Hand-over note after the visit to a regional sewer-cleaning contractor.

They run jetting and vacuum trucks, and their crews still shovel out large culverts by hand. They want a tracked, remote-controlled shredding robot that works ahead of the truck: it takes in settled sludge with rags and wood, shreds it and passes it to the suction hose. They will take ten a year. Their own workshop welds and turns, and wants to do all repairs. They hope for a build cost below €35,000.

**Getting in.** The truck's crane lowers it through slab openings. At most 650 kg, 2.6 m long, 800 mm wide with everything straight, and 1.5 m high in any working position.

**Work.**
- From one standing position it cleans a strip at least 1 m wide.
- Its mouth must rise at least 300 mm to get over debris, with 30 kg of sludge inside.
- It creeps at 3 m/min or less while working, and moves at 10 m/min or more between places.
- It works up to 30 m from the truck and drags its lines along.
- Nothing thicker than 35 mm may reach the hose.

**What the truck gives.**
- Oil: 90 l/min at 150 to 180 bar, through ISO 7241-A G3/4 couplers, with a small G3/8 line back to the tank.
- Suction: up to 0.9 bar below the air, through a DN100 Guillemin coupling.
- Electricity: 24 V, 16 A at most.

**Safety and upkeep.** One stop button must halt everything, even if one of its contacts fails. Nothing may restart by itself, and a raised part must stay up if a hose bursts. Jams are cleared down in the culvert with hand tools. Everything gets wet, gritty and hosed down.

**Design reasoning**

## What the culvert asks for

The hard cases are a rag-bound lump in the cutter, a nose full of sludge held in the air, and 30 m of hose on a slimy floor. I expect about 570 kg. On a grip of 0.7 the tracks can then push 570 × 9.81 × 0.7 = 3.9 kN, and this sets the loads on track tensioner, bumper and nozzle.

Shredding needs about 17 kW. At 24 V that is over 700 A, so electric drive is out. Oil does all the work, and electricity only switches valves.

## A head that moves on a frame that stands

A nozzle fixed to the frame would be simpler. But its 570 mm mouth would clean 1 m only by turning the tracks, with the hoses attached. So the head slews 14.4° each way on a 260 mm ring, and tilts from 13.3° down to 4.3° up. The lip's edge then covers 1,180 mm.

Wheels would be cheaper than tracks, but they sink. Two tracks with 1,008 mm between wheel axes and 180 mm of width press with 570 × 9.81 / 0.363 m² = 15 kPa. The cost aim decides the running gear: stock 180 x 72 x 37 rubber tracks and bought wheel drives, with no tooling of our own.

## Cutting before the hose

An open suction nozzle would pass rags straight into the hose. Here everything must go through a ring with 55 holes of 28 mm, wiped by a two-armed knife. The holes add up to 33,900 mm², over four times the hose's 7,850 mm², so some may clog. Ring and knife are 11 mm wear steel, ground flat. A shim at the shaft's end sets their gap to 0.4 mm.

Behind the ring, four vanes throw the sludge round a spiral casing and up into a hood, which turns it back over the deck. The neck leans 25°. This brings the outlet from 225 mm off the centreline to about 10 mm, in line with the hose rollers on the mast.

## Driving the rotor

The rotor gets 75 l/min. A 51 cm³ gear motor turns at 75 / 0.051 = 1,470 rpm, and a 1:1.5 gearbox makes 2,200 of it; I count on 2,000 after leakage. At 180 bar the torque is 34 cm³ × 180 / 62.8 × 0.85 = 83 N m. A smaller motor in line with the shaft would save the 22 kg gearbox. The gearbox lifts the motor 150 mm, which leaves room beneath it for the leak-oil line. I accept the mass.

The spinning mass can hit far harder than the motor. Two soft 6 mm pins at 42 mm radius drive the knife and shear at about 800 N m. The 50 mm stainless shaft then sees 33 MPa in torsion, before the notch effect of its keyways.

The casing is bolted to two faced strips and, below the deck, by two feet to a faced seat. Without the feet, a push on the nozzle would tip the ring toward the knife.

## Force at tracks, slew and tilt

- **Tracks.** At 150 bar each 200 cm³ drive gives 406 N m, or 3.9 kN at its 103 mm pitch radius. Both together exceed the grip, so the tracks slip before they stall.
- **Track tension.** Each idler's spring is caged at 239 N/mm × 17 mm = 4.1 kN. In reverse, ground grip alone, shared evenly by both tracks, loads an idler with 3.9 kN. That is close on an assumed grip, and the track's own tension comes on top: the spring's preload has to be worked out again with both.
- **Slew.** The 40/25 ram pulls with 11.5 kN. On its shortest lever, 135 mm, that leaves about 1 kN at the lip after losses. Sludge at an assumed 10 kPa on a 0.05 m² wing needs 500 N.
- **Tilt.** A second 40 mm ram pushes with 18.8 kN on at least 316 mm, or 5.9 kN m. The head with its 30 kg of sludge weighs about 300 kg. Even if all of it hung at the casing, 0.83 m ahead of the pin, it would need 2.4 kN m.

## Ten a year, repaired mostly by the owner

A cast casing would need a pattern spread over very few machines. So the structure is laser-cut plate, folded or rolled, with sawn box section and bent tube, welded into a few large units. The contractor's workshop can weld that. The turntable's cheeks, the deck's ribs and the nozzle's wings are S355; most other plates are S235. The nozzle is folded in facets from 4 mm S355, and the hood's ducts from 3 mm S235.

Seats for the slewing ring, bearings and casing are machined after welding, since welding pulls them out of line. Wheels, pins and seal parts are turned. The pendant's two shells are sintered in PA12, which needs no mould. Tracks, drives, rams, valves, gearbox, pillow blocks and mechanical seal are bought.

## Oil, wires and stopping

The inlet block gives 75 l/min to the rotor and 7.5 to each of two valve manifolds, one for the rams and one for the tracks. A knob passes 1.5 to 7.5 l/min on to the tracks. Regulators of 1.5 l/min in the rams' ports keep the head slow. The pressure line has a plug and the return a socket, so the two can't be swapped.

Five coils at 1.25 A draw 6.3 A behind a 10 A fuse. The stop button's first contact carries the current of every switch. Its second drops a relay in the return of all coils. That relay picks up again only with the rotor switched off. Spring brakes hold the tracks and counterbalance valves hold the rams.

## Putting it together and opening it

The frame gets its tensioners, rollers and drives, then slewing ring, turntable and tracks. The head is built up separately: gearbox, shaft, casing, rotor, cutter, door, covers and hood. One 25 mm pin and the tilt ram's own pin join it to the turntable. The cage with valves and mast goes on after the head, with four bolts.

To clear a jam, the operator raises the head, presses the stop button, reaches in over the track to hang a steel prop on the tilt ram's rod, takes out three M10 bolts and swings the door with its nozzle aside. Three cap screws then free the knife. A hatch on the hood opens by handwheel. Door and hatch bare the rotor, so each needs a safety switch that opens both of the stop button's circuits: one stuck relay must not let the knife start.

Without the prop, only oil behind a valve would hold the head over the operator's arms. It is 105 mm of 40 x 40 x 5 box section with one side sawn off, and fills all but 3 mm of the gap between the raised ram's barrel and its eye. The head's 2.4 kN m load it with 2.4 / 0.316 = 7.6 kN, or 19 MPa on 400 mm². Its open side adds bending, for about 60 MPa in all against S235's 235. One M10 bolt keeps it on the cage's left upright.

If the truck's oil fails with the head down, a hand pump raises it. The pump, not in the parts list yet, is to come with the robot and ride in the truck, with two G3/8 hoses and two caps. The operator uncouples the pressure line, undoes both tilt hoses at the right-hand manifold, caps its ports and joins the hoses to the pump.

## Check against the brief

- **Length:** met, about 2,320 mm of 2,600 at its longest, with the head raised and a wing's tip swung straight ahead.
- **Width:** met, 700 mm of 800 over the tracks with the head straight.
- **Height:** met, about 1,280 mm of 1,500 with the head raised.
- **Mass:** about 570 kg by estimate, below 650; to be weighed. My own nominal figures of 500 kg and 2,100 mm are missed.
- **Lowering by crane:** to be tested. It hangs on four legs, from two eyes on the cage and two in the deck's side skirts.
- **Strip of 1 m:** met, 1,180 mm.
- **Mouth raised 300 mm:** met, about 365 mm at its lowest edge. Balance with a full nozzle is to be tested.
- **Speed:** met by calculation, 2.4 to 12 m/min against 3 and 10: 1.5 to 7.5 l/min feed two 200 cm³ motors at 648 mm a turn.
- **30 m of lines:** to be tested on slime; grip is the limit, not torque.
- **35 mm pieces:** met across the piece, with 28 mm holes. Long thin strips may still pass lengthwise.
- **Truck's oil, suction and 24 V:** met at the connections, with 6.3 A of the 16 A used. Whether the sheet stays in shape under 0.9 bar of suction is to be tested.
- **Stop, restart and holding:** restart missed, since a rotor left on restarts when the truck's oil returns. A flow switch in the pressure line must drop the stop relay. Stop and holding are to be tested; circuit and valves are laid out for them.
- **Jams cleared by hand tools:** to be tested, with the truck's oil and without. The door needs the head raised, so a loss of oil with the head down would block it. The hand pump then needs 7.6 kN / 1,257 mm² = 60 bar for the load and 126 cm³ for the whole stroke. It is to be bought for 200 bar and half a litre, which leaves enough to open the ram's counterbalance valve.
- **Water, grit and hosing down:** to be tested.
- **Repairs in their own workshop:** missed in part. It welds and turns, but the seats need milling, and ring and knife grinding. The buyer must be asked whether that work may go out.
- **Cost:** not costed. Bought running gear, welded casing and mould-free pendant serve it, but the sum against €35,000 has to be made from suppliers' prices before release.

Four weak spots remain. At full slew with the head down, a deck rib passes over the track with an estimated 7.5 mm left at the end of the tensioner's travel. Packed grit can fill that, so the rib's lower edge must be raised there. The rotor's feed hose bends to about three diameters. At 180 bar it could burst near the operator: its run must change until it keeps the maker's least bend radius in every position. Both tracks share one oil supply, so uneven drag pulls the robot aside: a flow divider must feed the two track valves evenly. The pendant's cable is only about 4 m long and there is no camera or lamp, so the operator has to follow the machine into the culvert. The cable must reach back to the truck, and the mast needs a lamp and a camera with a screen there; the longer cable's voltage drop has to be worked out.

The model below has none of this yet. Rib, hose, spring preload, flow divider, switches, hand pump, pendant cable, lamp and camera hold up its release.

design.py (build123d, millimetres) builds the pieces and their assembly, and ends with product, the parts list, where each made piece names the folder of its shop programs. Its other words: bodies: what moves as one, the first standing still; joins: how the copies of a body hold; joints: a tree, each at 0 in the pose drawn; stops: copies that meet at the end of a range; loops: pins that close a linkage; couples: gears, screws, belts and cables; springs: their two ends; cables: drawn only; order: each copy with the way it comes from, and how far; show: about six seconds of the product at work; yearly: how many are made in a year; spec: the ratings, loads, sizes and flows of such a product; drives: what moves each axis; tools: tool points with their payload; unit: two parts of one bought reducer or screw. Part 1 of 5:

FILE: design.py
"""Tracked hydraulic sewer shredding robot. x runs forward from the sprocket axis, y to the left, z up."""
from math import acos, atan2, cos, degrees, hypot, pi, radians, sin, sqrt, tan

from build123d import *


SIDES = (-1, 1)  # right, left
WELD_GAP, FACING = 0.15, 2  # between pieces that are welded; stock on faces that are milled after welding
COARSE = {3: 0.5, 4: 0.7, 5: 0.8, 6: 1, 8: 1.25, 10: 1.5, 12: 1.75, 16: 2, 20: 2.5}  # thread pitches

# ---- Tracks: rubber track 180 x 72 x 37
TRACK_W, TRACK_PITCH, TRACK_LINKS, TRACK_Y = 180, 72, 37, 260
TEETH, TOOTH_TIP_R, SPROCKET_W = 9, 116, 20
PITCH_R = TEETH * TRACK_PITCH / (2 * pi)
WHEELBASE = (TRACK_LINKS - TEETH) * TRACK_PITCH / 2
ROLL_R, CARCASS_R, AXLE_Z = 100, 122, 140
HORN_IN, HORN_OUT, HORN_H = 15, 29, 20
HUB_D, HUB_FLANGE_D, SPROCKET_PCD, SPROCKET_WEB = 146, 184, 166, 10
DRIVE_SPIGOT_D, DRIVE_PCD, DRIVE_SCREWS, DRIVE_FACE, DRIVE_END, MOTOR_PLATE_R = 100, 122, 6, 31, 180, 74
ROLLER_XS, ROLLER_R, RIM_HALF = (327, 654), 65, 14
ROLLER_Z = AXLE_Z - ROLL_R + ROLLER_R
BALL_BORE, BALL_D, BALL_W, CLIP_GROOVE = 20, 47, 14, 1.85  # bearing 6204
ROLLER_BEARINGS, IDLER_BEARINGS, ROLLER_MOUTH, ROLLER_NOSE = (-22, 22), (-20, 6), -33, 72
SPACER_D, WHEEL_SEAL_W, SEAL_SINK = 28, 7, 0.5  # shaft seal 28 x 47 x 7
SLEEVE_D, SLEEVE_L, SLEEVE_END = 40, 66, -38
CLIP_ROOT, SPACER_BORE, AXLE_WASHER_T, STUB_HEAD_T, STUB_TAP, SCREW_ROOM = 49.5, 20.25, 3, 10, (20, 25), 12
STUB_FLATS, IDLER_FLATS, NOSE_THREAD, NOSE_PLUG_L = (27, 8), (10, 8), (20, 1.5), 10  # spanner flats are across and long
RELIEF = 3.15  # behind a turned thread

# ---- Undercarriage
HOUSING_W, HOUSING_T, HOUSING_X, HOUSING_Z = 82, 5, (503, 847), (128, 215)
HOUSING_ARCH, HOUSING_TAB, HOUSING_TAB_XS = (200, 17), (12, 10), (562, 809)  # the arch over the roller is a diameter and a height
BEAM_W, BEAM_H, BEAM_T, BEAM_X, BEAM_TOP = 60, 120, 4, (110, 845), 195
BEAM_OUT = TRACK_Y - HOUSING_W / 2
BEAM_IN = BEAM_OUT - BEAM_W
CROSS_TUBE, CROSS_XS = 60, (260, 540, 750)
PLATE_T, TOP_T, TOP_X, TOP_HALF = 10, 12, (185, 790), 172
FRAME_TOP = BEAM_TOP + TOP_T
SLIDER_W, SLIDER_X, SLIDER_Z = 70, (718, 890), 174
SLIDER_MITRE, FLOOR_X = 20, 716  # both clear the roller when the idler is drawn back by 20 to fit the track
FORK_IN, RECOIL = 35, 15
BULKHEAD_X, BULKHEAD, TENSION_BOLT_L, TENSION_Z = HOUSING_X[0], (40, 20), 280, 184  # the bolt passes over the roller; 40 of take-up are left
SPRING_D, SPRING_WIRE, SPRING_L, SPRING_FREE, SPRING_COILS = 60, 12, 161, 178, 8  # 239 N/mm: caged at 4.1 kN, 7.6 kN at the stop
SEAT_D, SEAT_T, SEAT_CHAMFER = 52, 8, 4
GUIDE_D, GUIDE_L, GUIDE_BORES, GUIDE_POCKET, SEAT_TAP, CAGE_SCREW_L = 34, 50, (11, 17), 30, (24, 29), 55
SLIDE_RAMP, SLIDE_GAP = 45, 0.5  # the strip under the track's upper run

# ---- Slew and tilt
SLEW_X, SLEW_ANGLE, SLEW_SWING = 650, -9, 14.4  # the swing ends with the ram's stroke
TILT_Z, TILT_ANGLE, TILT_DROP, TILT_LIFT = 420, 13, 0.3, 17.3  # and so do drop and lift
RING_D, RING_SPLIT_D, RING_BORE, RING_H, RING_STEP, RING_SINK = 260, 196, 130, 32, 6, 12
RING_PCD, RING_SCREWS, TABLE_PCD, TABLE_SCREWS = 236, 8, 156, 6
RING_SEAT, RING_FIT, TABLE_BORE = 1.5, 0.2, 80  # each ring stands in a recess that is milled after welding
LUG_T, TABLE_T, TABLE_R, CHEEK_OUT = 12, 20, 125, 93
RING_Z = FRAME_TOP - RING_SEAT
TABLE_Z = RING_Z + RING_H + RING_STEP - RING_SEAT
TABLE_TOP = TABLE_Z + TABLE_T
RAM_BORE, RAM_ROD, RAM_DEAD, RAM_GAP, RAM_PIN_D = 40, 25, 170, 56, 20
SLEW_STROKE, TILT_STROKE, SLEW_LEVER = 70, 100, 140
EAR_REACH, EAR_W, ANCHOR_NOSE, ANCHOR_TAP, ANCHOR_POST_T = 47, 50, 28, (28, 35), 20
ANCHOR_X = SLEW_X - RAM_DEAD - SLEW_STROKE * 3 / 2
TILT_FOOT, TILT_EYE, PIVOT = (205, 165), (442, -55), (15, -65)  # on the turntable, on the deck, on the deck
PIN_D, BUSH_D, BOSS_D, BOSS_L, BUSH_FLANGE, TILT_PLAY = 25, 32, 55, 40, 2, 0.8
KEEPER, KEEPER_SLOT, KEEPER_SCREW_X = (60, 25, 6), (6.2, 4), 18  # DIN 15058
GREASE_DEPTH, NIPPLE_TAP = 26, 8
REGULATOR_L, RAM_FLOW = 18, 1.5  # l/min into each port of a ram

# ---- Cage and valves
TUBE_D, TUBE_T, CAGE_BEND, COPE = 33.7, 2.6, 80, 7
LIFT_TUBE_T, EYE_AT, EYE_R = 4, (41, -12), 27  # the front hoop and its stubs carry the lifting eyes
CAGE_HALF, CAGE_LOW, CAGE_TOP = 325, 400, 772
HOOP_X, REAR_X, BUMPER_X, SPLICE_X, TOP_BAR_Y, STUB_Z = 232, -30, -150, 70, 70, 498
FOOT_X, FOOT_HALF, BRACKET_T = (190, 325), 165, 8
FOOT_TOP = FRAME_TOP + PLATE_T
FOOT_BOLTS = [(x, side * y) for x, y in ((210, 90), (308, 125)) for side in SIDES]
BOX_TUBE, BOX_T, UPRIGHT_IN, CARRIER_END, BRACE_ANGLE, BRACE_X = 40, 3, 152, 290, 35, 235
PROP, PROP_AT = (105, 5, 29), (260, 360)  # the head's prop: length, wall and depth; and its bolt's x and z on the left upright
CARRIER_Y = UPRIGHT_IN - BOX_TUBE / 2
HANGER_X, HANGER_T, TRAY_T, TRAY_HALF, TRAY_TOP = 78, 6, 5, 120, 690
VALVE_Z, MANIFOLD_XS, MANIFOLD, MANIFOLD_SINK, STATIONS = 635, (205, 265), (170, 70, 90), 12, (-32, 32)
MANIFOLD_BOLTS = [(x, z) for x in (-74, 74) for z in (-32, 32)]
WORK_PORTS = [(z, depth) for z in (-15, 15) for depth in (18, 50)]
FEED_PORTS, FEED_DEPTH = (-32, 32), 16
VALVE_SCREWS = [(x, z) for x in (-15.5, 15.5) for z in (-20.25, 20.25)]  # ISO 4401 size 03
VALVE_H, COIL_END, PLUG_Z = 50, 112, 72
BLOCK, BLOCK_Z, FILTER_Y = (78, 200, 120), 618, 20
BLOCK_BOLTS = [(y, z) for y in (-80, 80) for z in (-35, 35)]
BLOCK_PORTS, BLOCK_FEEDS, BLOCK_SIDE = [(22, 0), (22, 70)], [(58, y) for y in (-80, -46, 46, 80)], (40, 28)
BLOCK_BACK, BLOCK_COILS, PORT_DEPTH = (-70, -28), 40, 13
ROTOR_FEED_TURNS = (-20, 20)  # how the elbows of the rotor's feed hose are turned: at the block from forward, at the motor from down
SPEED_AT, SPEED_THREAD, SPEED_STUD = (84, -24), (20, 1.5), 16  # the regulator of the travel speed, in the block's back
NUT_MOUTH, NUT_SOCKET, SWIVEL_NUT_H, BULKHEAD_STUD, LOCK_NUT_H = 10, 12, 17, 36, 9  # a swivel nut seals on the cone at its socket's floor
PIPE_X, PIPE_Z, PIPE_D, PIPE_HALF, CLAMP_Y, CHECK_Y, CLAMP_SCREW = -82, 728, 30, 235, 188, -50, 23
COUPLER_Y, COUPLER_Z, TAB_HALF = 220, 453, 28
INLET_Y, SHACKLE_Y = 160, 260  # the pressure line's plug, and the eye for the grip of the truck's lines
LEAK_Y, LEAK_FLATS, LEAK_TURNS = 210, 22, (70, 117)  # the plug for the rotor motor's leak oil, and how its hose's two elbows are turned
CASE, CASE_AT, CASE_WALL, LID_T, SHELF_T = (180, 110, 62), (105, 245), 4, 8, 6
CASE_SCREWS = [(x, y) for x in (-82, 82) for y in (-47, 47)]
CASE_EARS, GLAND_Z, GLANDS, SOCKET_AT = (-100, 100), 20, [(-36, 16)] + [(-14 + 19 * k, 12) for k in range(5)], (26, 42)
BOARD, BOARD_Z, VOLTS, COIL_OHMS = (146, 84, 1.6), 10, 24, 19
HEADER_PITCH, HEADER_MOUTH = 5.08, 10  # MSTBA 2,5 headers
HEADERS = {"J1": (-62, -12), "J2": (-24, 34), **{f"J{k}": (x, -12) for k, (x, _) in enumerate(GLANDS[1:], 3)}}
BOARD_SCREWS = [(x, y) for x in (-67, 67) for y in (-36, 36)]

# ---- Mast
MAST_IN, MAST_X, MAST_TOP, ARM_Z, ARM_END = 120, (202, 268), 1186, (866, 936), -36
MAST_FOOT = CAGE_TOP + TUBE_D / 2
HOSE_ROLLERS, HOSE_ROLLER_D, HOSE_ROLLER_WAIST, HOSE_ROLLER_BORE = [(235, 1128), (237, 895), (15, 899)], 110, 52, 25.5
HOSE_ROLLER_L, HOSE_AXLE, FAIR_AXLE, FAIR_ROLLER_BORE = 2 * MAST_IN - 2, (25, 2), (12, 1.5), 12.5  # the axles are tubes that the bolts clamp
POST, POST_T, POST_X, POST_Z = (40, 20), 2, 138, (930, 1205)
FAIR_X, FAIR_Y, FAIR_Z, FAIR_PITCH, FAIR_SPAN, FAIR_REACH, FAIR_T, FAIR_BORE = 150, -222, 1003, 61, 74, 30, 4, 8.5

# ---- Deck: sizes on the head are measured from the deck's top face, above the slew axis
DECK_X, DECK_HALF, DECK_T, DECK_BEND, SKIRT, DECK_CORNER = (-230, 635), 335, 4, 5, 48, 68
RIB_IN, RIB_T, CROSS_RIB_XS, CROSS_RIB_Z = 111, 8, (490, 624), -80
RAIL_Y, RAIL_XS, RAIL_TOP, RAIL_BEND, RAIL_BAR_X, RAIL_BOLT, SIDE_T = 295, (-8, 552), 358, 105, 428, 39, 6
GUSSET_IN, MOUNT_X, MOUNT_TOP = 174, 10, 401.4
SUPPORT_OUT, SUPPORT_X, SUPPORT_TOP, STRIP_IN, CASING_BOLT_Y, CASING_BOLT_ZS = 250, (416, 670), 262, 190, 212, (45, 195)
CASING_FOOT_Y, CASING_FOOT_Z, CASING_FOOT_H, CASING_SEAT_H = 90, -105, 30, 40  # two feet hold the casing's bottom, and so the knife's gap
COVER_T, SMALL_COVER, BIG_COVER, COVER_FOOT, COVER_SCREW = 2, (112, 160, 360), (200, 425, 668), 31, 18
NIPPLE_X, UNION_L = 655, 18

# ---- Rotor drive
ROTOR_Z, INPUT_Z, STEP_UP = 105, 255, 1.5
GEARBOX_X, BELL_X, FILLER, BREATHER, BREATHER_REACH, BREATHER_END = (20, 135), -58, (34, -20, 378.5), (92, 0, 432), 18, (156, 0, -24)
GEARBOX_BOLTS = [(y, INPUT_Z + z) for y in (-80, 80) for z in (-92, 92)]
# Gearbox, pillow blocks and casing are set in line with the shaft; then their dowel holes are reamed through both parts
DOWEL, GEARBOX_DOWELS, CASING_DOWEL_Z, PILLOW_DOWEL, PILLOW_DOWEL_AT = (10, 24), [(side * 50, 155) for side in SIDES], 120, (8, 45), (24, 16)
SAE_B_PILOT, SAE_B_BOLTS, MOTOR_FLANGE_T, MOTOR_PORT_X, MOTOR_HALF = 101.6, 146, 14, -200, (58, 62)
LEAK_PORT = (-188, 22, INPUT_Z - MOTOR_HALF[1])  # the motor's case drain, under its rear cover
OUTPUT_D, SHAFT_D, SEAT_FIT, SHAFT_X, SEAT_X, LEAD_IN = 35, 50, 0.04, (261, 857), 749, (0.4, 2)
JAW_X, JAW_D, JAW_L, JAW_GAP = 185, 95, 50, 26
KEY, KEY_DEPTH, KEY_SEATS = (14, 9), 5.5, ((286, 40), (800, 70))  # DIN 6885: middle and length
PILLOW_XS, PILLOW_H, PILLOW_BOLTS, PILLOW_FOOT, PEDESTAL = (404, 585), 75, 212, 27, (75, 70, 30)
INSERT_X, DIMPLE = (-39, 22), (10.1, 1.5)  # the front bearing's set screws sit in dimples, and locate the shaft
SEAL_D, SEAL_W, SEAL_HOUSING_L, SEAL_PCD, SEAL_SPIGOT_D = 72, 8, 30, 110, 86
FACE_SEAT, OIL_ROOM_D, OIL_PLUG_Z = (70, 9.5), 62, 18  # the seat of the mechanical seal, EN 12756, and the oil room behind it
SEAL_GRIP = 0.2  # of its rubber cup in the housing and its bellows on the shaft

# ---- Cutter and rotor: a knife wipes a perforated plate, and vanes behind it throw out what has passed
SHIM, WEAR_T, WEAR_GRIND, KNIFE_GAP, KNIFE_PLAY = (40, 1), 11, 0.5, 0.4, 0.1  # the shim between shaft end and hub is chosen to give the gap
CUTTER_X, CUTTER_R, CUTTER_BORE, CUTTER_PCD, CUTTER_SCREW_COUNT = 852, 220, 103, 410, 8
CUTTER_HOLE, CUTTER_ROWS = 28, ((79, 11), (124, 19), (169, 25))  # radius and count; the holes have four times the outlet's area
KNIFE_X = CUTTER_X + WEAR_T + KNIFE_GAP
KNIFE_R, KNIFE_HALF, KNIFE_TIP_HALF, KNIFE_BEVEL, KNIFE_LAND = 190, 62, 20, 42, 0.5
SHEAR_PIN, SHEAR_PIN_R, SHEAR_HOLE = (6, 20), 42, 6.1  # two soft pins drive the knife, and shear at about 800 N m
ROTOR_HUB_D, ROTOR_HUB_X, KNIFE_SEAT_D = 100, (SEAT_X, KNIFE_X + WEAR_T + KNIFE_PLAY), 68
ROTOR_R, DISC_X, DISC_T, VANE_T, VANES, VANE_END, VANE_TAB = 170, 753, 6, 6, 4, 845, (100, 130)
BALANCE_HOLE, BALANCE_PCD, CAP_T, CAP_PCD, CAP_TAP = 30, 160, 10, 26, (20, 25)
LEDGE_R, LEDGE_T = 190, 10

# ---- Casing, door and nozzle
DRUM_R, SHELL_T, DRUM_X, BACK_T, FRONT_T, RIM, SPIRAL_FLAT = 245, 4, (726, 970), 8, 8, 7, 12
LEAN, NECK_Y, NECK_Z, NECK_T = 25, (85, 365), 244, 8
GASKET_T, GASKET_GAP, HATCH_GASKET_T, HATCH_GAP = 2.5, 2, 3, 2.4  # nitrile, free and squeezed by a fifth
DRAIN_X, DRAIN_ANGLE, DRAIN_L = 830, 238, 35
DOOR_R, DOOR_DROP, DOOR_T, OPENING_R = 260, 12, 6, 226
DOOR_GASKET_T, DOOR_GAP = 6, 4  # closed-cell foam, free and squeezed by a third
DOOR_X = DRUM_X[1] + FRONT_T + DOOR_GAP
DOOR_FACE = DOOR_X + DOOR_T
DOOR_BOLTS, DOOR_BOLT_R, DOOR_BOSS, DOOR_BOSS_TAP = (-35, 5, 42), 249, (18, 27), (17, 21)
HINGE, HINGE_Z, HINGE_ARM_T, HINGE_GAP, HINGE_BORE = (982, -274), 115, 12, 3, 12.2  # each gap holds a thrust washer
HANDLE_Y, HANDLE_Z, HANDLE_OUT, HANDLE_D, HANDLE_BEND = -236, (-85, 48), 74, 14, 22
INLET_Z, INLET_R, DUCT_T, FACETS, DUCT_CORNER = -80, 137, 3, 4, 35  # the nozzle is folded in facets
NOZZLE_T, NOZZLE_BEND = 4, 8
MOUTH_X, MOUTH_HALF, MOUTH_Z, MOUTH_LAND, WING_L, WING_T, WING_FLARE, LIP_L = 1235, 285, (-317, -70), 7, 250, 6, 6, 100

# ---- Hood and outlet: y and z lean with the neck, from the rotor's axis
HOOD_FLANGE_T, FLANGE_X, FLANGE_OUT, HOOD_BOLT_XS, HOOD_BOLT_OUT = 6, (700, 1000), 27, (752, 850, 948), 15
HOOD_Z = NECK_Z + NECK_T + GASKET_GAP + HOOD_FLANGE_T
HOOD_X, HOOD_TOP, HOOD_R, HOOD_PEAK_X, HOOD_KNEE_X, HOOD_SIDE_T = (716, 982), 534, 225, 640, 622, 4
HOOD_Y, HOOD_CORNER, HOOD_FOLDS = sum(NECK_Y) / 2, 15, 3  # the transition is folded in facets, with corners tight enough for the weld to close
OUTLET_X, OUTLET_Z, OUTLET_R = 460, 458, 87
DN150_D, DN150_PCD, DN150_T, DN150_BORE = 265, 225, 12, 160  # outside and bolt circle of EN 1092-1 PN6; between themselves they take four M12
REDUCER_L, STUB_D, STUB_L = 140, 133, 44
G4_D, G4_CORE, G4_PITCH, G4_DEPTH = 113.03, 110.5, 2.309, 30  # ISO 228, G4
HATCH_ANGLE, HATCH_D, HATCH_H, HATCH_LID_D, LEVER_T, LEVER_REACH, LUG_H = 35, 140, 8, 158, 12, 122, 22
HATCH_PIN_BORE, GIRTH_SEAM = 10.1, 85

# ---- Pendant
PENDANT, PANEL_Z, PANEL_T, TUB_Y, TUB_HALF, TUB_Z, TUB_T = (236, 144), -28, 4, (-67, 52), 106, -88, 3
BUTTONS = [(x + dx, 4 + dy) for x in (-48, 50) for dx, dy in ((-30, 0), (0, 22), (30, 0), (0, -22))]
PENDANT_GASKET_T, PENDANT_GAP = 3, 2  # closed-cell foam, free and squeezed by a third
PENDANT_SCREWS = [(x, y) for x in (-98, 98) for y in (-59, 44)]
LABELS, LABEL, LABEL_RIVET_X = [(BUTTONS[k][0], -44) for k in (1, 5)], (60, 10, 1), 24
STOP_AT, SELECTOR_AT, CORD_AT = (0, -66), (-8, -62), (25, -62)  # on the tub's back, right and left wall
PENDANT_AT, PENDANT_TURN = (-69, -68, 447.8), (63, -23)

SLEW = Location((SLEW_X, 0, 0), (0, 0, SLEW_ANGLE))
DECK = SLEW * Location((0, 0, TILT_Z), (0, TILT_ANGLE, 0)) * Pos(-PIVOT[0], 0, -PIVOT[1])
AXIS = DECK * Pos(0, 0, ROTOR_Z)
HOOD = AXIS * Rot(LEAN, 0, 0)
HATCH = HOOD * Pos(HOOD_X[1] - HOOD_R, HOOD_Y, HOOD_TOP - HOOD_R) * Rot(0, 90 - HATCH_ANGLE, 0) * Pos(0, 0, HOOD_R) * Rot(0, 0, 90)
HAND = DECK * Pos(*PENDANT_AT) * Rot(0, PENDANT_TURN[1], 0) * Rot(PENDANT_TURN[0], 0, 0)
WORLD = Location()
X, Y, Z = Vector(1, 0, 0), Vector(0, 1, 0), Vector(0, 0, 1)
CUT = Mode.SUBTRACT


# ======== Sketches, features and places that many pieces share

def polar(r, angle):
    return r * cos(radians(angle)), r * sin(radians(angle))


def circle_of(pcd, count, start=0):
    return [polar(pcd / 2, start + 360 * k / count) for k in range(count)]


def outline(points, holes=(), on=Plane.XY):
    """A polygon; a third number rounds that corner. Holes are (x, y, diameter)."""
    with BuildSketch(on) as sketch:
        Polygon(*[p[:2] for p in points], align=None)
        for x, y, r in (p for p in points if len(p) > 2):
            fillet(sketch.vertices().sort_by_distance((x, y, 0))[0], r)
        for x, y, d in holes:
            with Locations((x, y)):
                Circle(d / 2, mode=CUT)
    return sketch.sketch


def oblong(xs, ys, r=0):
    return [(x, y, r) if r else (x, y) for x, y in ((xs[0], ys[0]), (xs[1], ys[0]), (xs[1], ys[1]), (xs[0], ys[1]))]


def both_sides(half):
    """An outline that is symmetric about x = 0, from its right half."""
    return [*half, *((-p[0], *p[1:]) for p in reversed(half))]


def disc(d, holes=(), centre=(0, 0), on=Plane.XY):
    with BuildSketch(on) as sketch:
        with Locations(centre):
            Circle(d / 2)
        for x, y, hole in holes:
            with Locations((x, y)):
                Circle(hole / 2, mode=CUT)
    return sketch.sketch


def holes_at(points, d):
    return [(x, y, d) for x, y in points]


def box_section(w, h, wall, on=Plane.YZ):
    with BuildSketch(on) as sketch:
        RectangleRounded(w, h, 2 * wall)
        RectangleRounded(w - 2 * wall, h - 2 * wall, wall, mode=CUT)
    return sketch.sketch


def sector(r0, r1, a0, a1, on=Plane.XY):
    with BuildSketch(on) as sketch:
        with BuildLine():
            for r in (r0, r1):
                CenterArc((0, 0), r, a0, a1 - a0)
            for a in (a0, a1):
                Line(polar(r0, a), polar(r1, a))
        make_face()
    return sketch.sketch


def lathe(profile, mode=Mode.ADD):
    """Revolves (radius, z) points about z."""
    revolve(outline(profile, on=Plane.XZ), Axis.Z, mode=mode)


def rod(d, a, b, mode=Mode.ADD):
    way = Vector(b) - Vector(a)
    extrude(disc(d, on=Plane(a, z_dir=way)), way.length, mode=mode)


def blind_thread(mouth, out, d, thread, drilled):
    core, on = (d - COARSE[d]) / 2, Plane(origin=mouth, x_dir=Y, z_dir=Y.cross(out))
    revolve(outline([(0, 0), (d / 2, 0), (d / 2, -thread), (core, -thread), (core, -drilled), (0, -drilled - 0.6 * core)], on=on), Axis(mouth, out), mode=CUT)


def blind_hole(mouth, out, d, depth, square=Y):
    on = Plane(origin=mouth, x_dir=square, z_dir=square.cross(out))
    revolve(outline([(0, 0), (d / 2, 0), (d / 2, -depth), (0, -depth - 0.3 * d)], on=on), Axis(mouth, out), mode=CUT)


def block(xs, ys, zs, r=0, mode=Mode.ADD):
    extrude(outline(oblong(xs, ys, r), on=Plane.XY.offset(zs[0])), zs[1] - zs[0], mode=mode)


def hexagon(flats, z0, z1, on=Plane.XY):
    """A hexagon with its corners chamfered."""
    corner, c = flats / sqrt(3), flats * 0.06
    with BuildPart() as part:
        extrude(outline(circle_of(2 * corner, 6), on=Plane.XY.offset(z0)), z1 - z0)
        lathe([(0, z0), (flats / 2 + 0.05, z0), (corner + 0.1, z0 + c), (corner + 0.1, z1 - c), (flats / 2 + 0.05, z1), (0, z1)], Mode.INTERSECT)
    add(on.location * part.part)


def bent(points, radius, d, wall=0):
    """Sweeps a tube or rod through the corner points, with one bend radius."""
    corners, edges = [Vector(p) for p in points], []
    start = corners[0]
    for before, corner, after in zip(corners, corners[1:], corners[2:]):
        u, v = (corner - before).normalized(), (after - corner).normalized()
        back = radius * tan(acos(u.dot(v)) / 2)
        edges += [Edge.make_line(start, corner - u * back), Edge.make_tangent_arc(corner - u * back, u, corner + v * back)]
        start = corner + v * back
    section = disc(d, [(0, 0, d - 2 * wall)] if wall else [], on=Plane(corners[0], z_dir=corners[1] - corners[0]))
    sweep(section, Wire([*edges, Edge.make_line(start, corners[-1])]))


def turned_down(a, b, t, r, leg, holes=()):
    """Folds a flange down along the edge a to b of a sheet whose top is z = 0; the sheet lies to the left. leg is the flange's outline, from a."""
    along = (Vector(b) - Vector(a)).normalized()
    out = along.cross(Z)
    root = outline(oblong((0, (Vector(b) - Vector(a)).length), (-t, 0)), on=Plane(a, along, out))
    revolve(root, Axis(Vector(a) - Z * (r + t), along), 90)
    extrude(outline(leg, holes, on=Plane(Vector(a) + out * r, along, out)), t)


def meet(*planes):
    """The point on three planes, each (point, normal)."""
    (p, a), (q, b), (s, c) = planes
    return (b.cross(c) * a.dot(p) + c.cross(a) * b.dot(q) + a.cross(b) * c.dot(s)) / a.dot(b.cross(c))


def duct_half(centre, radius, facets, square_end, seam, corner_r, t=DUCT_T, inner=DUCT_T):
    """Half of a square-to-round duct along x, folded from one sheet. Each facet is (its angle on the round end, the centre of the square end's corner)."""
    outer, planes = inner + t, []
    for angle, corner in facets:
        normal = out = Vector(0, *polar(1, angle))
        touch = centre + out * radius
        for _ in range(12):
            run = corner + (normal - square_end[1] * normal.dot(square_end[1])).normalized() * corner_r - touch
            normal = (out - X * (out.dot(run) / run.X)).normalized()
        planes.append((touch, normal))
    ends, sunk = [(centre, -X), square_end], [(p - n * outer, n) for p, n in planes]
    edge = lambda n: (seam[0] - seam[1] * (WELD_GAP / 2 + max(seam[1].dot(n) * r for r in (inner, outer))), seam[1])
    pairs = [(edge(sunk[0][1]), sunk[0]), *zip(sunk, sunk[1:]), (sunk[-1], edge(sunk[-1][1]))]
    axes = []
    for k, pair in enumerate(pairs):
        normals = [n for _, n in planes[max(k - 1, 0):k + 1]]
        axes.append([meet(*pair, (p - out * (0.1 + max(out.dot(n) * r for n in normals for r in (inner, outer))), out)) for p, out in ends])
    quad = lambda *corners: Face(Wire.make_polygon(corners))
    for k, (_, n) in enumerate(planes):
        (a, b), (c, d) = axes[k:k + 2]
        extrude(quad(*(p + n * inner for p in (a, b, d, c))), t, dir=n)
        if k + 1 < len(planes):
            after = planes[k + 1][1]
            revolve(quad(c + n * inner, d + n * inner, d + n * outer, c + n * outer), Axis(c, n.cross(after)), n.get_angle(after))


def at(point, way, x=None):
    """A place whose z points along way."""
    return Plane(origin=point, x_dir=x, z_dir=way).location


def side_walls(inner, t):
    """Places for a flat piece drawn in x and z, on the right and on the left, inner from the middle."""
    return [Location((0, y, 0), (90, 0, 0)) for y in (-inner, inner + t)]


def across(x):
    """The place of a flat piece drawn in y and z."""
    return Plane.YZ.offset(x).location


def wheel(side, x, z, out=0):
    """A place on a track's middle plane, with z pointing outboard."""
    return Location((x, side * (TRACK_Y + out), z), (-90 * side, 0, 0))


def spot(frame, *point):
    return (frame * Pos(*point)).position


def aim(frame, *way):
    return spot(frame, *way) - frame.position


SLEW_RAM = (Vector(ANCHOR_X, SLEW_LEVER, TABLE_TOP + RAM_GAP / 2), spot(SLEW, 0, SLEW_LEVER, TABLE_TOP + RAM_GAP / 2), -Z)
TILT_RAM = (spot(SLEW, TILT_FOOT[0], 0, TILT_FOOT[1]), spot(DECK, TILT_EYE[0], 0, TILT_EYE[1]), aim(SLEW, 0, -1, 0))


def ram_place(ram, end):
    way = (ram[1] - ram[0]).normalized()
    return at(ram[end], way, ram[2].cross(way))


# ======== Standard parts

HEX = {8: (13, 5.3, 6.8, 9.2), 10: (16, 6.4, 8.4, 11.4), 12: (18, 7.5, 10.8, 14.4), 16: (24, 10, 14.8, 19.6), 20: (30, 12.5, 18, 24)}  # across flats, head, nut, lock nut
CAP_HEAD = {3: (5.5, 2.5), 4: (7, 3), 5: (8.5, 4), 6: (10, 5), 8: (13, 6), 10: (16, 8), 12: (18, 10), 16: (24, 14), 20: (30, 17)}  # head, key
WASHER = {8: (8.4, 16, 1.6), 10: (10.5, 20, 2), 12: (13, 24, 2.5), 16: (17, 30, 3)}


def key_socket(flats, top, depth):
    extrude(outline(circle_of(flats * 2 / sqrt(3), 6), on=Plane.XY.offset(top)), -depth, mode=CUT)


def shank(d, length):
    return [(0, -length), (d * 0.4, -length), (d / 2, d * 0.1 - length)]


def make_hex_bolt(d, length):
    with BuildPart() as part:
        hexagon(HEX[d][0], 0, HEX[d][1])
        lathe([*shank(d, length), (d / 2, 0), (0, 0)])
    return part.part


def make_cap_screw(d, length):
    head, key = CAP_HEAD[d]
    with BuildPart() as part:
        lathe([*shank(d, length), (d / 2, 0), (head / 2, 0), (head / 2, d * 0.9), (head * 0.45, d), (0, d)])
        key_socket(key, d, d * 0.55)
    return part.part


def make_sunk_screw(d, length):
    with BuildPart() as part:
        lathe([*shank(d, length), (d / 2, -0.62 * d), (1.12 * d, 0), (0, 0)])
        key_socket(d / 2 + 1, 0, 0.44 * d)
    return part.part


def make_set_screw(d, length):
    with BuildPart() as part:
        lathe([*shank(d, length), (d / 2, 0), (0, 0)])
        key_socket(d / 2, 0, d / 2)
    return part.part


def make_tapping_screw():
    with BuildPart() as part:
        lathe([(0, -16), (0.35, -16), (1.75, -13.2), (1.75, 0), (3.3, 0), (3.3, 1.7), (2.25, 2.9), (0, 2.9)])
        block((-1.8, 1.8), (-0.4, 0.4), (1.4, 3), mode=CUT)
        block((-0.4, 0.4), (-1.8, 1.8), (1.4, 3), mode=CUT)
    return part.part


def make_nut(d, locking=True):
    flats, _, height, collar = HEX[d]
    with BuildPart() as part:
        hexagon(flats, 0, height)
        if locking:
            lathe([(0, height), (flats * 0.47, height), (flats * 0.4, collar), (0, collar)])
        rod(d, (0, 0, 0), (0, 0, collar), CUT)
    return part.part


def make_weld_nut():
    with BuildPart() as part:  # DIN 929, M8
        hexagon(14, 0, 6.5)
        rod(8, (0, 0, 0), (0, 0, 6.5), CUT)
    return part.part


def make_axle_tube(size, length):
    d, wall = size
    with BuildPart() as part:
        extrude(disc(d, [(0, 0, d - 2 * wall)]), length / 2, both=True)
    return part.part


def make_ring(bore, d, width):
    """A washer, a bearing's ring or a shaft seal."""
    with BuildPart() as part:
        extrude(disc(d, [(0, 0, bore)]), width)
    return part.part


def make_circlip():
    with BuildPart() as part:  # DIN 472, 47 x 1.75
        extrude(sector(21, 24.7, 15, 345), 1.75)
    return part.part


def make_dowel(d, length):
    r, c = d / 2, d / 10
    with BuildPart() as part:
        lathe([(0, 0), (r - c, 0), (r, c), (r, length - c), (r - c, length), (0, length)])
    return part.part


def make_socket_plug(d, length):
    with BuildPart() as part:  # DIN 906
        lathe([(0, -length), (d / 2 - 1, -length), (d / 2, 1 - length), (d / 2, 0), (0, 0)])
        key_socket(d / 2, 0, length / 2)
    return part.part


def make_grease_nipple():
    with BuildPart() as part:  # DIN 71412 A, M6
        lathe([*shank(6, 6), (3, 0), (2.4, 3), (2.4, 6), (3.25, 7.5), (3.25, 8.5), (2, 10), (0, 10)])
        hexagon(7, 0, 3)
    return part.part


def make_rivet(d, grip):
    head = [(d / 2, 0), (0.9 * d, 0), (0.7 * d, 0.4 * d), (0, 0.6 * d)]
    with BuildPart() as part:
        lathe([*head, *((r, -grip - z) for r, z in reversed(head))])
    return part.part


def make_shoulder_screw(length):
    with BuildPart() as part:  # ISO 7379, 20 mm shoulder, M16
        lathe([*shank(16, length + 22), (8, -length), (9.98, -length), (9.98, 0), (15, 0), (15, 13), (14, 14), (0, 14)])
        key_socket(10, 14, 8)
    return part.part


def make_key(width, height, length):
    with BuildPart() as part:  # DIN 6885 A
        with BuildSketch():
            SlotOverall(length, width)
        extrude(amount=height)
    return part.part


def make_gland(d):
    flats, top = d + 3, d + 9.5
    with BuildPart() as part:
        lathe([(0, -8), (d / 2, -8), (d / 2, 5.5), (flats * 0.55, 5.5), (flats * 0.55, top - 5), (d * 0.48, top), (0, top)])
        hexagon(flats, 0, 3.5)
        rod(d - 5, (0, 0, -8), (0, 0, top), CUT)
    return part.part


# ======== Undercarriage

def on_track(s):
    """The place s along the track's pitch line, forward from the sprocket's top; its origin is on the wheels' axis line."""
    half = TRACK_LINKS * TRACK_PITCH / 2
    back, s = divmod(s % (2 * half), half)
    run, turn = min(s, WHEELBASE), degrees(max(s - WHEELBASE, 0) / PITCH_R)
    return Location((WHEELBASE - run if back else run, 0, 0), (0, turn + 180 * back, 0))


def make_track():
    half = TRACK_W / 2
    with BuildPart() as lug:
        foot = [(-26, 3), (22, 3), (22, 36), (44, 56), (44, half), (6, half), (6, 62), (-26, 42)]
        crown = [(-19, 7), (15, 7), (15, 38), (34, 58), (34, half - 16), (14, half - 16), (14, 60), (-19, 38)]
        loft([outline(foot, on=Plane.XY.offset(CARCASS_R - 10)), outline(crown, on=Plane.XY.offset(AXLE_Z))], ruled=True)
        rod(14, (-2, 22, AXLE_Z - 4), (-2, 22, AXLE_Z), CUT)  # left by the pin that holds the link in the mould
    with BuildPart() as horns:
        for y in (-HORN_IN, HORN_OUT):
            tooth = both_sides([(16, ROLL_R + 4), (10, ROLL_R - HORN_H, 6)])
            extrude(outline(tooth, on=Plane.XZ.offset(-y)), HORN_OUT - HORN_IN)
    with BuildPart() as pocket:
        block((-23, 23), (-SPROCKET_W / 2 - 0.5, SPROCKET_W / 2 + 0.5), (ROLL_R - 10, TOOTH_TIP_R + 3))
    links = [k * TRACK_PITCH for k in range(TRACK_LINKS)]
    with BuildPart() as part:
        with BuildSketch(Plane.XZ):
            with Locations((WHEELBASE / 2, 0)):
                SlotCenterToCenter(WHEELBASE, 2 * CARCASS_R)
                SlotCenterToCenter(WHEELBASE, 2 * ROLL_R, mode=CUT)
        extrude(amount=half, both=True)
        chamfer([e for e in part.edges() if abs(abs(e.center().Y) - half) < 0.1], 5)
        add([on_track(s + shift) * Rot(0, 0, turn) * lug.part for s in links for shift, turn in ((TRACK_PITCH / 4, 0), (TRACK_PITCH * 3 / 4, 180))])
        with BuildSketch(Plane.XZ):
            with Locations((WHEELBASE / 2, 0)):
                SlotCenterToCenter(WHEELBASE, 2 * AXLE_Z)
        extrude(amount=half + 1, both=True, mode=Mode.INTERSECT)
        add([on_track(s + TRACK_PITCH / 2) * horn for s in links for horn in horns.part.solids()])
        add([on_track(s) * pocket.part for s in links], mode=CUT)
    return part.part


def sprocket_outline():
    tooth = outline(both_sides([(18, ROLL_R - 8), (8, TOOTH_TIP_R, 4)]))
    with BuildSketch(Plane.XY.offset(-SPROCKET_W / 2)) as sketch:
        Circle(ROLL_R)
        with PolarLocations(0, TEETH):
            add(tooth)
        fillet([v for v in sketch.vertices() if abs(hypot(v.X, v.Y) - ROLL_R) < 0.01 and abs(v.Y) > 0.01], 9)
    return sketch.sketch


SPROCKET_SCREWS = circle_of(SPROCKET_PCD, TEETH, 90)
WEB_Z, SPROCKET_BORE, RECESS_D = SPROCKET_W / 2 - SPROCKET_WEB, HUB_D + 0.1, HUB_FLANGE_D + 1


def sprocket_blank(stock):
    with BuildPart() as part:
        extrude(sprocket_outline(), SPROCKET_W)
        rod(HUB_D - 2 * stock, (0, 0, -SPROCKET_W), (0, 0, SPROCKET_W), CUT)
    return part.part


def make_sprocket():
    with BuildPart() as part:
        add(sprocket_blank(3))
        rod(SPROCKET_BORE, (0, 0, -SPROCKET_W), (0, 0, SPROCKET_W), CUT)
        rod(RECESS_D, (0, 0, -SPROCKET_W), (0, 0, WEB_Z), CUT)
        with Locations(*[(x, y, SPROCKET_W / 2) for x, y in SPROCKET_SCREWS]):
            CounterSinkHole(4.5, 8.96, SPROCKET_W, 90)
    return part.part


def make_drive_hub():
    with BuildPart() as part:
        lathe([(50.05, -13), (HUB_D / 2, -13), (HUB_D / 2, -11), (HUB_FLANGE_D / 2, -11), (HUB_FLANGE_D / 2, WEB_Z), (HUB_D / 2, WEB_Z), (HUB_D / 2, 60),
               (HUB_D / 2 - 2, 62), (66, 62), (66, 58), (64, 58), (64, 63), (0, 63), (0, 40), (50.05, 40)])
        for x, y in SPROCKET_SCREWS:
            rod(8, (x, y, -11), (x, y, WEB_Z), CUT)
        with BuildSketch(Plane.XY.offset(63)):
            Rectangle(50, 46, rotation=20)
            with Locations(polar(42, 15)):
                Rectangle(18, 66, rotation=15)
            with Locations(polar(42, 195)):
                Rectangle(22, 40, rotation=20)
        extrude(amount=-1.5, mode=CUT)
        for x, y in (polar(50, 150), polar(50, 240)):  # oil plugs
            extrude(disc(18, [(x, y, 14)], (x, y), Plane.XY.offset(63)), -2, mode=CUT)
            rod(6, (x, y, 58), (x, y, 63), CUT)
    return part.part


DRIVE_PORTS, DRIVE_PORT_X = (-20, 20), 38


def make_drive_case():
    with BuildPart() as part:
        lathe([(0, -110), (DRIVE_SPIGOT_D / 2 - 2, -110), (DRIVE_SPIGOT_D / 2, -108), (DRIVE_SPIGOT_D / 2, -DRIVE_FACE), (HUB_D / 2, -DRIVE_FACE), (HUB_D / 2, -13.05), (50, -13.05), (50, 39.95), (0, 39.95)])
        block((-32, 32), (-38, 38), (-DRIVE_END, -110), 8)  # counterbalance valve
        for y in DRIVE_PORTS:
            rod(22, (30, y, 20 - DRIVE_END), (DRIVE_PORT_X, y, 20 - DRIVE_END))
        for x, y in circle_of(DRIVE_PCD, DRIVE_SCREWS):
            rod(10, (x, y, -DRIVE_FACE), (x, y, -13), CUT)
    return part.part


BEAM_Z = BEAM_TOP - BEAM_H / 2


def make_beam():
    with BuildPart() as part:
        extrude(box_section(BEAM_W, BEAM_H, BEAM_T, Plane.YZ.offset(BEAM_X[0])), BEAM_X[1] - BEAM_X[0])
        for x in ROLLER_XS:
            rod(SLEEVE_D, (x, -BEAM_W, ROLLER_Z - BEAM_Z), (x, BEAM_W, ROLLER_Z - BEAM_Z), CUT)
    return part.part


def make_cross_tube():
    with BuildPart() as part:
        extrude(box_section(CROSS_TUBE, CROSS_TUBE, BEAM_T), BEAM_IN, both=True)
    return part.part


RING_BOLTS = [(SLEW_X + x, y) for x, y in circle_of(RING_PCD, RING_SCREWS, 22.5)]


def top_plate_blank():
    with BuildPart() as part:
        extrude(outline(oblong(TOP_X, (-TOP_HALF, TOP_HALF), 15), [*holes_at(RING_BOLTS, 10), *holes_at(FOOT_BOLTS, 12), (SLEW_X, 0, RING_BORE)]), TOP_T)
        block((345, 490), (-90, 90), (0, TOP_T), 45, CUT)  # lets the sludge drain
    return part.part


def make_top_plate():
    with BuildPart() as part:
        add(top_plate_blank())
        rod(RING_D + RING_FIT, (SLEW_X, 0, TOP_T - RING_SEAT), (SLEW_X, 0, TOP_T), CUT)
    return part.part


def make_motor_plate():
    r, low, high = MOTOR_PLATE_R, BEAM_Z - BEAM_H / 2 + 14 - AXLE_Z, BEAM_TOP - 14 - AXLE_Z
    with BuildPart() as part:
        points = [(-r, -r, r - 1), (90, -r, 40), (130, low), (250, low, 8), (250, high, 8), (150, high), (80, r, 40), (-r, r, r - 1)]
        extrude(outline(points, [(0, 0, DRIVE_SPIGOT_D + 0.5), *holes_at(circle_of(DRIVE_PCD, DRIVE_SCREWS), 11)]), PLATE_T)
    return part.part


def make_axle_sleeve():
    r, bore = SLEEVE_D / 2 - 0.15, BALL_BORE / 2
    with BuildPart() as part:
        lathe([(bore + 1, 0), (r - 1, 0), (r, 1), (r, SLEEVE_L), (bore, SLEEVE_L), (bore, 1)])
    return part.part


STUB_HEAD, STUB_END = SLEEVE_END - SLEEVE_L, ROLLER_BEARINGS[1] + BALL_W - 0.5


def spanner_flats(flats, end):
    """Mills two flats on a shaft's lower end."""
    width, length = flats
    for side in SIDES:
        block((-width, width), (side * width / 2, side * width), (end, end + length), mode=CUT)


def make_stub_axle():
    r, back = BALL_BORE / 2 - 0.01, STUB_HEAD - STUB_HEAD_T
    with BuildPart() as part:
        lathe([(0, back), (14.5, back), (15.5, back + 1), (15.5, STUB_HEAD), (r, STUB_HEAD), (r, STUB_END - 1), (r - 1, STUB_END), (0, STUB_END)])
        blind_thread((0, 0, STUB_END), Z, 10, *STUB_TAP)
        spanner_flats(STUB_FLATS, back)
    return part.part


def make_track_roller():
    floor, bore = ROLLER_BEARINGS[1] + BALL_W, NOSE_THREAD[0] / 2
    with BuildPart() as part:
        lathe([(34, ROLLER_MOUTH), (35, ROLLER_MOUTH + 1), (35, -RIM_HALF), (ROLLER_R - 0.5, -RIM_HALF), (ROLLER_R, 0.5 - RIM_HALF), (ROLLER_R, RIM_HALF - 0.5), (ROLLER_R - 0.5, RIM_HALF), (39, RIM_HALF),
               (35, 20), (33, 52), (17, ROLLER_NOSE), (bore, ROLLER_NOSE), (bore, floor + SCREW_ROOM), (20, floor + SCREW_ROOM), *bearing_seat(ROLLER_BEARINGS[0], floor, ROLLER_MOUTH)])
    return part.part


ROLLER_SPACER, SLEEVE_SPACER = ROLLER_BEARINGS[1] - ROLLER_BEARINGS[0] - BALL_W, ROLLER_BEARINGS[0] - SLEEVE_END
IDLER_SPACER, FORK_SPACER = 2 * IDLER_BEARINGS[1], FORK_IN + IDLER_BEARINGS[0]


def make_spacer(length):
    """Its ends are chamfered to pass a seal's lip."""
    r, bore = SPACER_D / 2, SPACER_BORE / 2
    with BuildPart() as part:
        lathe([(bore, 0), (r - 0.5, 0), (r, 1.5), (r, length - 1.5), (r - 0.5, length), (bore, length)])
    return part.part


def make_axle_washer():
    with BuildPart() as part:
        extrude(disc(SPACER_D, [(0, 0, 10.5)]), AXLE_WASHER_T)
    return part.part


def bearing_seat(first, floor, mouth):
    """A stepped bore for two 6204 bearings, N7, from its floor to its mouth, with the groove of a DIN 472 circlip before the first."""
    seat = BALL_D / 2 - 0.01
    return [(20, floor), (seat, floor), (seat, first), (CLIP_ROOT / 2, first), (CLIP_ROOT / 2, first - CLIP_GROOVE), (seat, first - CLIP_GROOVE), (seat, mouth + 0.5), (seat + 0.5, mouth)]


IDLER_HUB, IDLER_POCKET, IDLER_WEB = 30, (34, 60), 14
IDLER_SEAL_Z = IDLER_HUB - SEAL_SINK - WHEEL_SEAL_W


def idler_blank():
    seat = BALL_D / 2 - 0.01
    side = [(75, IDLER_HUB), (77, IDLER_HUB - 2), (77, RIM_HALF), (ROLL_R - 1, RIM_HALF), (ROLL_R, RIM_HALF - 1)]
    seal = [(seat + 0.5, IDLER_HUB), (seat, IDLER_HUB - 0.5), (seat, IDLER_SEAL_Z), (20, IDLER_SEAL_Z)]
    with BuildPart() as part:
        lathe([*seal, *bearing_seat(IDLER_BEARINGS[0], IDLER_BEARINGS[1] + BALL_W, -IDLER_HUB), *((r, -z) for r, z in side), *reversed(side)])
    return part.part


def make_idler():
    with BuildPart() as part:
        add(idler_blank())
        for side in SIDES:
            extrude(disc(2 * IDLER_POCKET[1], [(0, 0, 2 * IDLER_POCKET[0])], on=Plane.XY.offset(side * IDLER_WEB / 2)), side * IDLER_HUB, mode=CUT)
    return part.part


FORK_OUT = FORK_IN + PLATE_T
IDLER_THREAD = (FORK_OUT, FORK_OUT + 26)
IDLER_TAIL = IDLER_THREAD[1] + IDLER_FLATS[1] + 1


def make_idler_axle():
    """A spanner holds it by the tail on its inboard end."""
    root, tip = IDLER_THREAD
    r = BALL_BORE / 2 - 0.01
    half = [(r, root - RELIEF - 0.5), (r - 0.5, root - RELIEF), (6.4, root - RELIEF), (6.4, root), (8, root), (8, tip - 1.6), (6.4, tip)]
    with BuildPart() as part:
        lathe([*half, (0, tip), (0, -IDLER_TAIL), (6.4, -IDLER_TAIL), *((r, -z) for r, z in reversed(half))])
        spanner_flats(IDLER_FLATS, -IDLER_TAIL)
    return part.part

def make_tensioner_housing(side):
    """One half of it: too deep for the brake in one piece, it is welded along its roof"""
    (x0, x1), (z0, z1), (arch, rise), (tab_w, tab_h) = HOUSING_X, HOUSING_Z, HOUSING_ARCH, HOUSING_TAB
    seam, inner, outer = (side * y for y in (WELD_GAP / 2, HOUSING_W / 2 - HOUSING_T, HOUSING_W / 2))
    with BuildPart() as part:
        section = [(outer, z0), (outer, z1, 2 * HOUSING_T), (seam, z1), (seam, z1 - HOUSING_T), (inner, z1 - HOUSING_T, HOUSING_T), (inner, z0)]
        extrude(outline(section, on=Plane.YZ.offset(x0)), x1 - x0, dir=X)
        for x in HOUSING_TAB_XS:
            block((x - tab_w / 2, x + tab_w / 2), sorted((inner, outer)), (z0 - tab_h, z0))
        rod(arch, (ROLLER_XS[1], 0, z0 + rise - arch / 2), (ROLLER_XS[1], outer, z0 + rise - arch / 2), CUT)
        extrude(outline([(x0, z0), (x0 + 25, z0), (x0, z0 + 18)], on=Plane.XZ), HOUSING_W, both=True, mode=CUT)
    return part.part


def make_track_slide():
    """Stands on the housing between the horns, and carries the upper run by its links"""
    (x0, x1), low, top = HOUSING_X, HOUSING_Z[1], AXLE_Z + ROLL_R - SLIDE_GAP
    with BuildPart() as part:
        extrude(outline([(x0, low), (x1, low), (x1, low + 8), (x1 - SLIDE_RAMP, top, 60), (x0 + SLIDE_RAMP, top, 60), (x0, low + 8)]), LUG_T)
    return part.part


HOUSING_IN = HOUSING_W / 2 - HOUSING_T - 0.1
FLOOR_TOP = SLIDER_Z - SLIDER_W / 2 - 0.3


def make_housing_floor():
    with BuildPart() as part:
        extrude(outline(oblong((FLOOR_X, HOUSING_X[1]), (-HOUSING_IN, HOUSING_IN))), HOUSING_T)
    return part.part


def make_housing_bulkhead():
    height, t = BULKHEAD
    with BuildPart() as part:
        extrude(outline(oblong((-HOUSING_IN, HOUSING_IN), (-height / 2, height / 2)), [(0, 0, 20)]), t)
    return part.part


def make_fork_slider():
    length, lean = SLIDER_X[1] - SLIDER_X[0], SLIDER_W * tan(radians(SLIDER_MITRE))
    with BuildPart() as part:
        extrude(box_section(SLIDER_W, SLIDER_W, BOX_T, Plane.YZ.offset(-lean)), length + lean)
        extrude(outline([(lean, -SLIDER_W), (-lean, SLIDER_W), (-lean, -SLIDER_W)]), SLIDER_W, both=True, mode=CUT)
    return part.part


def make_fork_bridge():
    with BuildPart() as part:
        extrude(outline(oblong((-FORK_IN, FORK_IN), (135, SLIDER_Z + SLIDER_W / 2 + 3)), [(0, SLIDER_Z, GUIDE_D + 2 * WELD_GAP)]), PLATE_T)
    return part.part


def make_fork_cheek():
    x = SLIDER_X[1] - WHEELBASE
    with BuildPart() as part:
        extrude(outline([(x, -5), (-62, -32, 15), (30, -32, 25), (30, 22, 15), (-28, 72, 10), (x, 72)], [(0, 0, 20.3)]), PLATE_T)
    return part.part


def make_recoil_spring():
    with BuildPart() as part:
        extrude(disc(SPRING_D, [(0, 0, SPRING_D - 2 * SPRING_WIRE)]), SPRING_L)
    return part.part


GUIDE_Z = SPRING_L + PLATE_T - GUIDE_L  # from the spring's rear end


def make_spring_seat():
    r, tip = SEAT_D / 2, SEAT_T + GUIDE_Z - RECOIL  # its stem is the recoil stop
    with BuildPart() as part:
        lathe([(0, 0), (r - SEAT_CHAMFER, 0), (r, SEAT_CHAMFER), (r, SEAT_T), (GUIDE_D / 2, SEAT_T), (GUIDE_D / 2, tip - 1), (GUIDE_D / 2 - 1, tip), (0, tip)])
        blind_thread((0, 0, tip), Z, 10, *SEAT_TAP)
    return part.part


def make_spring_guide():
    """Welded in the fork's bridge; the head of the screw that cages the spring seats in it."""
    r, floor, (bore, pocket) = GUIDE_D / 2, GUIDE_L - GUIDE_POCKET, (d / 2 for d in GUIDE_BORES)
    with BuildPart() as part:
        lathe([(bore, 0), (r - 1, 0), (r, 1), (r, GUIDE_L), (pocket, GUIDE_L), (pocket, floor), (bore, floor)])
    return part.part


# ======== Slew and tilt

def make_ring_outer():
    with BuildPart() as part:
        lathe([(RING_SPLIT_D / 2, 0), (RING_D / 2, 0), (RING_D / 2, RING_H), (RING_SPLIT_D / 2, RING_H), (RING_SPLIT_D / 2, 24), (RING_SPLIT_D / 2 + 5, 19), (RING_SPLIT_D / 2, 14)])
        with Locations(*[(x - SLEW_X, y, RING_H) for x, y in RING_BOLTS]):
            CounterBoreHole(5.5, 8.5, RING_SINK, RING_H)
    return part.part


TABLE_BOLTS = circle_of(TABLE_PCD, TABLE_SCREWS)


def make_ring_inner():
    r, top = RING_SPLIT_D / 2 - 0.05, RING_H + RING_STEP
    with BuildPart() as part:
        lathe([(RING_BORE / 2, RING_STEP), (r, RING_STEP), (r, 14), (r + 5, 19), (r, 24), (r, top), (RING_BORE / 2, top)])
        for x, y in TABLE_BOLTS:
            rod(12, (x, y, 0), (x, y, top), CUT)
    return part.part


def turntable_blank():
    with BuildPart() as part:
        extrude(disc(2 * TABLE_R), TABLE_T)
        extrude(outline(both_sides([(60, 80), (22, SLEW_LEVER + 22, 20)])), TABLE_T, dir=Z)
        for x, y, d in [(0, 0, TABLE_BORE), (0, SLEW_LEVER, 16), *holes_at(TABLE_BOLTS, 13.5)]:
            rod(d, (x, y, 0), (x, y, TABLE_T), CUT)
    return part.part


def make_turntable():
    with BuildPart() as part:
        add(turntable_blank())
        rod(RING_SPLIT_D + RING_FIT / 2, (0, 0, 0), (0, 0, RING_SEAT), CUT)
    return part.part


KEEPER_Z = KEEPER_SLOT[1] - PIN_D / 2 - KEEPER[1] / 2 - 0.1  # its middle, from the pin's axis
KEEPER_SCREWS = [(side * KEEPER_SCREW_X, TILT_Z + KEEPER_Z) for side in SIDES]


def make_table_cheek():
    with BuildPart() as part:
        extrude(outline(both_sides([(70, TABLE_TOP), (32, TILT_Z + 32, 30)]), [(0, TILT_Z, PIN_D), *holes_at(KEEPER_SCREWS, 8)]), LUG_T)
    return part.part


def make_table_nose():
    x, z = TILT_FOOT
    with BuildPart() as part:
        points = [(45, TABLE_TOP), (165, TABLE_TOP, 10), (170, z - 30, 25), (x + 32, z - 30, 28), (215, TABLE_TOP + 70, 40), (45, TABLE_TOP + 45, 10)]
        extrude(outline(points, [(x, z, RAM_PIN_D)]), LUG_T)
    return part.part


def make_ram_ear():
    with BuildPart() as part:
        extrude(outline([(-EAR_REACH, -EAR_W / 2), (22, -EAR_W / 2, 20), (22, EAR_W / 2, 20), (-EAR_REACH, EAR_W / 2)], [(0, 0, RAM_PIN_D)]), LUG_T)
    return part.part


def make_anchor_block():
    height = TABLE_TOP - FRAME_TOP
    with BuildPart() as part:
        block((-EAR_REACH, ANCHOR_NOSE), (-EAR_W / 2, EAR_W / 2), (0, height))
        blind_thread((0, 0, height), Z, 16, *ANCHOR_TAP)
    return part.part


def make_anchor_post():
    with BuildPart() as part:
        extrude(outline(oblong((-EAR_W / 2, EAR_W / 2), (0, RAM_GAP))), ANCHOR_POST_T)
    return part.part


RAM_PORTS, RAM_PORT_X = (58, 88), 50


def ram_eye():
    half = RAM_GAP / 2 - 0.3
    rod(44, (0, -half, 0), (0, half, 0))
    rod(RAM_PIN_D + 0.05, (0, -half, 0), (0, half, 0), CUT)


def make_ram_barrel(stroke):
    closed, r = stroke + RAM_DEAD, RAM_BORE / 2
    with BuildPart() as part:
        lathe([(0, 15), (15, 15), (r + 5, 28), (r + 5, closed - 34), (r + 2, closed - 30), (RAM_ROD / 2 + 0.03, closed - 30), (RAM_ROD / 2 + 0.03, closed - 65), (r, closed - 65), (r, 65), (0, 65)])
        ram_eye()
        block((21, RAM_PORT_X), (-20, 20), (42, 104))  # counterbalance valves
        bent([(31, 0, 100), (31, 0, closed - 55), (21, 0, closed - 55)], 7, 10)
        for z in RAM_PORTS:
            rod(G38[0], (RAM_PORT_X - PORT_DEPTH, 0, z), (RAM_PORT_X, 0, z), CUT)
    return part.part


def make_ram_rod(stroke):
    foot, r = 65 - stroke - RAM_DEAD, RAM_BORE / 2 - 0.03
    with BuildPart() as part:
        lathe([(0, foot), (r, foot), (r, foot + 40), (RAM_ROD / 2, foot + 40), (RAM_ROD / 2, -15), (0, -15)])
        ram_eye()
    return part.part


BUSH_Y = CHEEK_OUT + BUSH_FLANGE + TILT_PLAY
PIN_HALF, PIN_FIT, GREASE_Y = round(BUSH_Y + BOSS_L + 3), 0.04, round(BUSH_Y + BOSS_L / 2)
KEEPER_Y = CHEEK_OUT - LUG_T - KEEPER[2] / 2


def make_tilt_pin():
    """Runs through both cheeks. A keeper lies in its slot, and each end takes grease to its bush."""
    r, (width, depth) = (PIN_D - PIN_FIT) / 2, KEEPER_SLOT
    with BuildPart() as part:
        lathe([(0, -PIN_HALF), (r - 1.5, -PIN_HALF), (r, 3 - PIN_HALF), (r, PIN_HALF - 3), (r - 1.5, PIN_HALF), (0, PIN_HALF)])
        block((-PIN_D, PIN_D), (-PIN_D, depth - PIN_D / 2), (KEEPER_Y - width / 2, KEEPER_Y + width / 2), mode=CUT)
        for side in SIDES:
            blind_thread((0, 0, side * PIN_HALF), Z * side, 6, NIPPLE_TAP, GREASE_DEPTH)
            rod(3, (0, 0, side * GREASE_Y), (0, -PIN_D, side * GREASE_Y), CUT)
    return part.part


def make_pin_keeper():
    length, width, t = KEEPER
    with BuildPart() as part:
        extrude(outline(oblong((-length / 2, length / 2), (-width / 2, width / 2), 3), [(x, 0, 9) for x, _ in KEEPER_SCREWS]), t)
    return part.part


def make_tilt_bush():
    r = BUSH_D / 2 + 0.04  # pressed in, then reamed in line with its fellow
    with BuildPart() as part:
        lathe([(PIN_D / 2, -BUSH_FLANGE), (22, -BUSH_FLANGE), (22, 0), (r, 0), (r, BOSS_L - 1.5), (r - 0.5, BOSS_L - 0.5), (PIN_D / 2 + 0.5, BOSS_L - 0.5), (PIN_D / 2, BOSS_L - 1)])
    return part.part


def make_tilt_boss():
    r, bore = BOSS_D / 2 - 0.5, BUSH_D / 2
    with BuildPart() as part:
        lathe([(bore + 0.5, 0), (r - 1, 0), (r, 1), (r, BOSS_L - 1), (r - 1, BOSS_L), (bore, BOSS_L), (bore, 0.5)])
    return part.part


# ======== Cage

HOOP_PATH = [(SPLICE_X, -CAGE_HALF, CAGE_LOW), (HOOP_X, -CAGE_HALF, CAGE_LOW), (HOOP_X, -CAGE_HALF, CAGE_TOP), (HOOP_X, CAGE_HALF, CAGE_TOP), (HOOP_X, CAGE_HALF, CAGE_LOW), (SPLICE_X, CAGE_HALF, CAGE_LOW)]
BUMPER_PATH = [(SPLICE_X, -CAGE_HALF, 0), (BUMPER_X, -CAGE_HALF, 0), (BUMPER_X, CAGE_HALF, 0), (SPLICE_X, CAGE_HALF, 0)]
REAR_PATH = [(-CAGE_HALF, COPE, 0), (-CAGE_HALF, CAGE_TOP - CAGE_LOW, 0), (CAGE_HALF, CAGE_TOP - CAGE_LOW, 0), (CAGE_HALF, COPE, 0)]
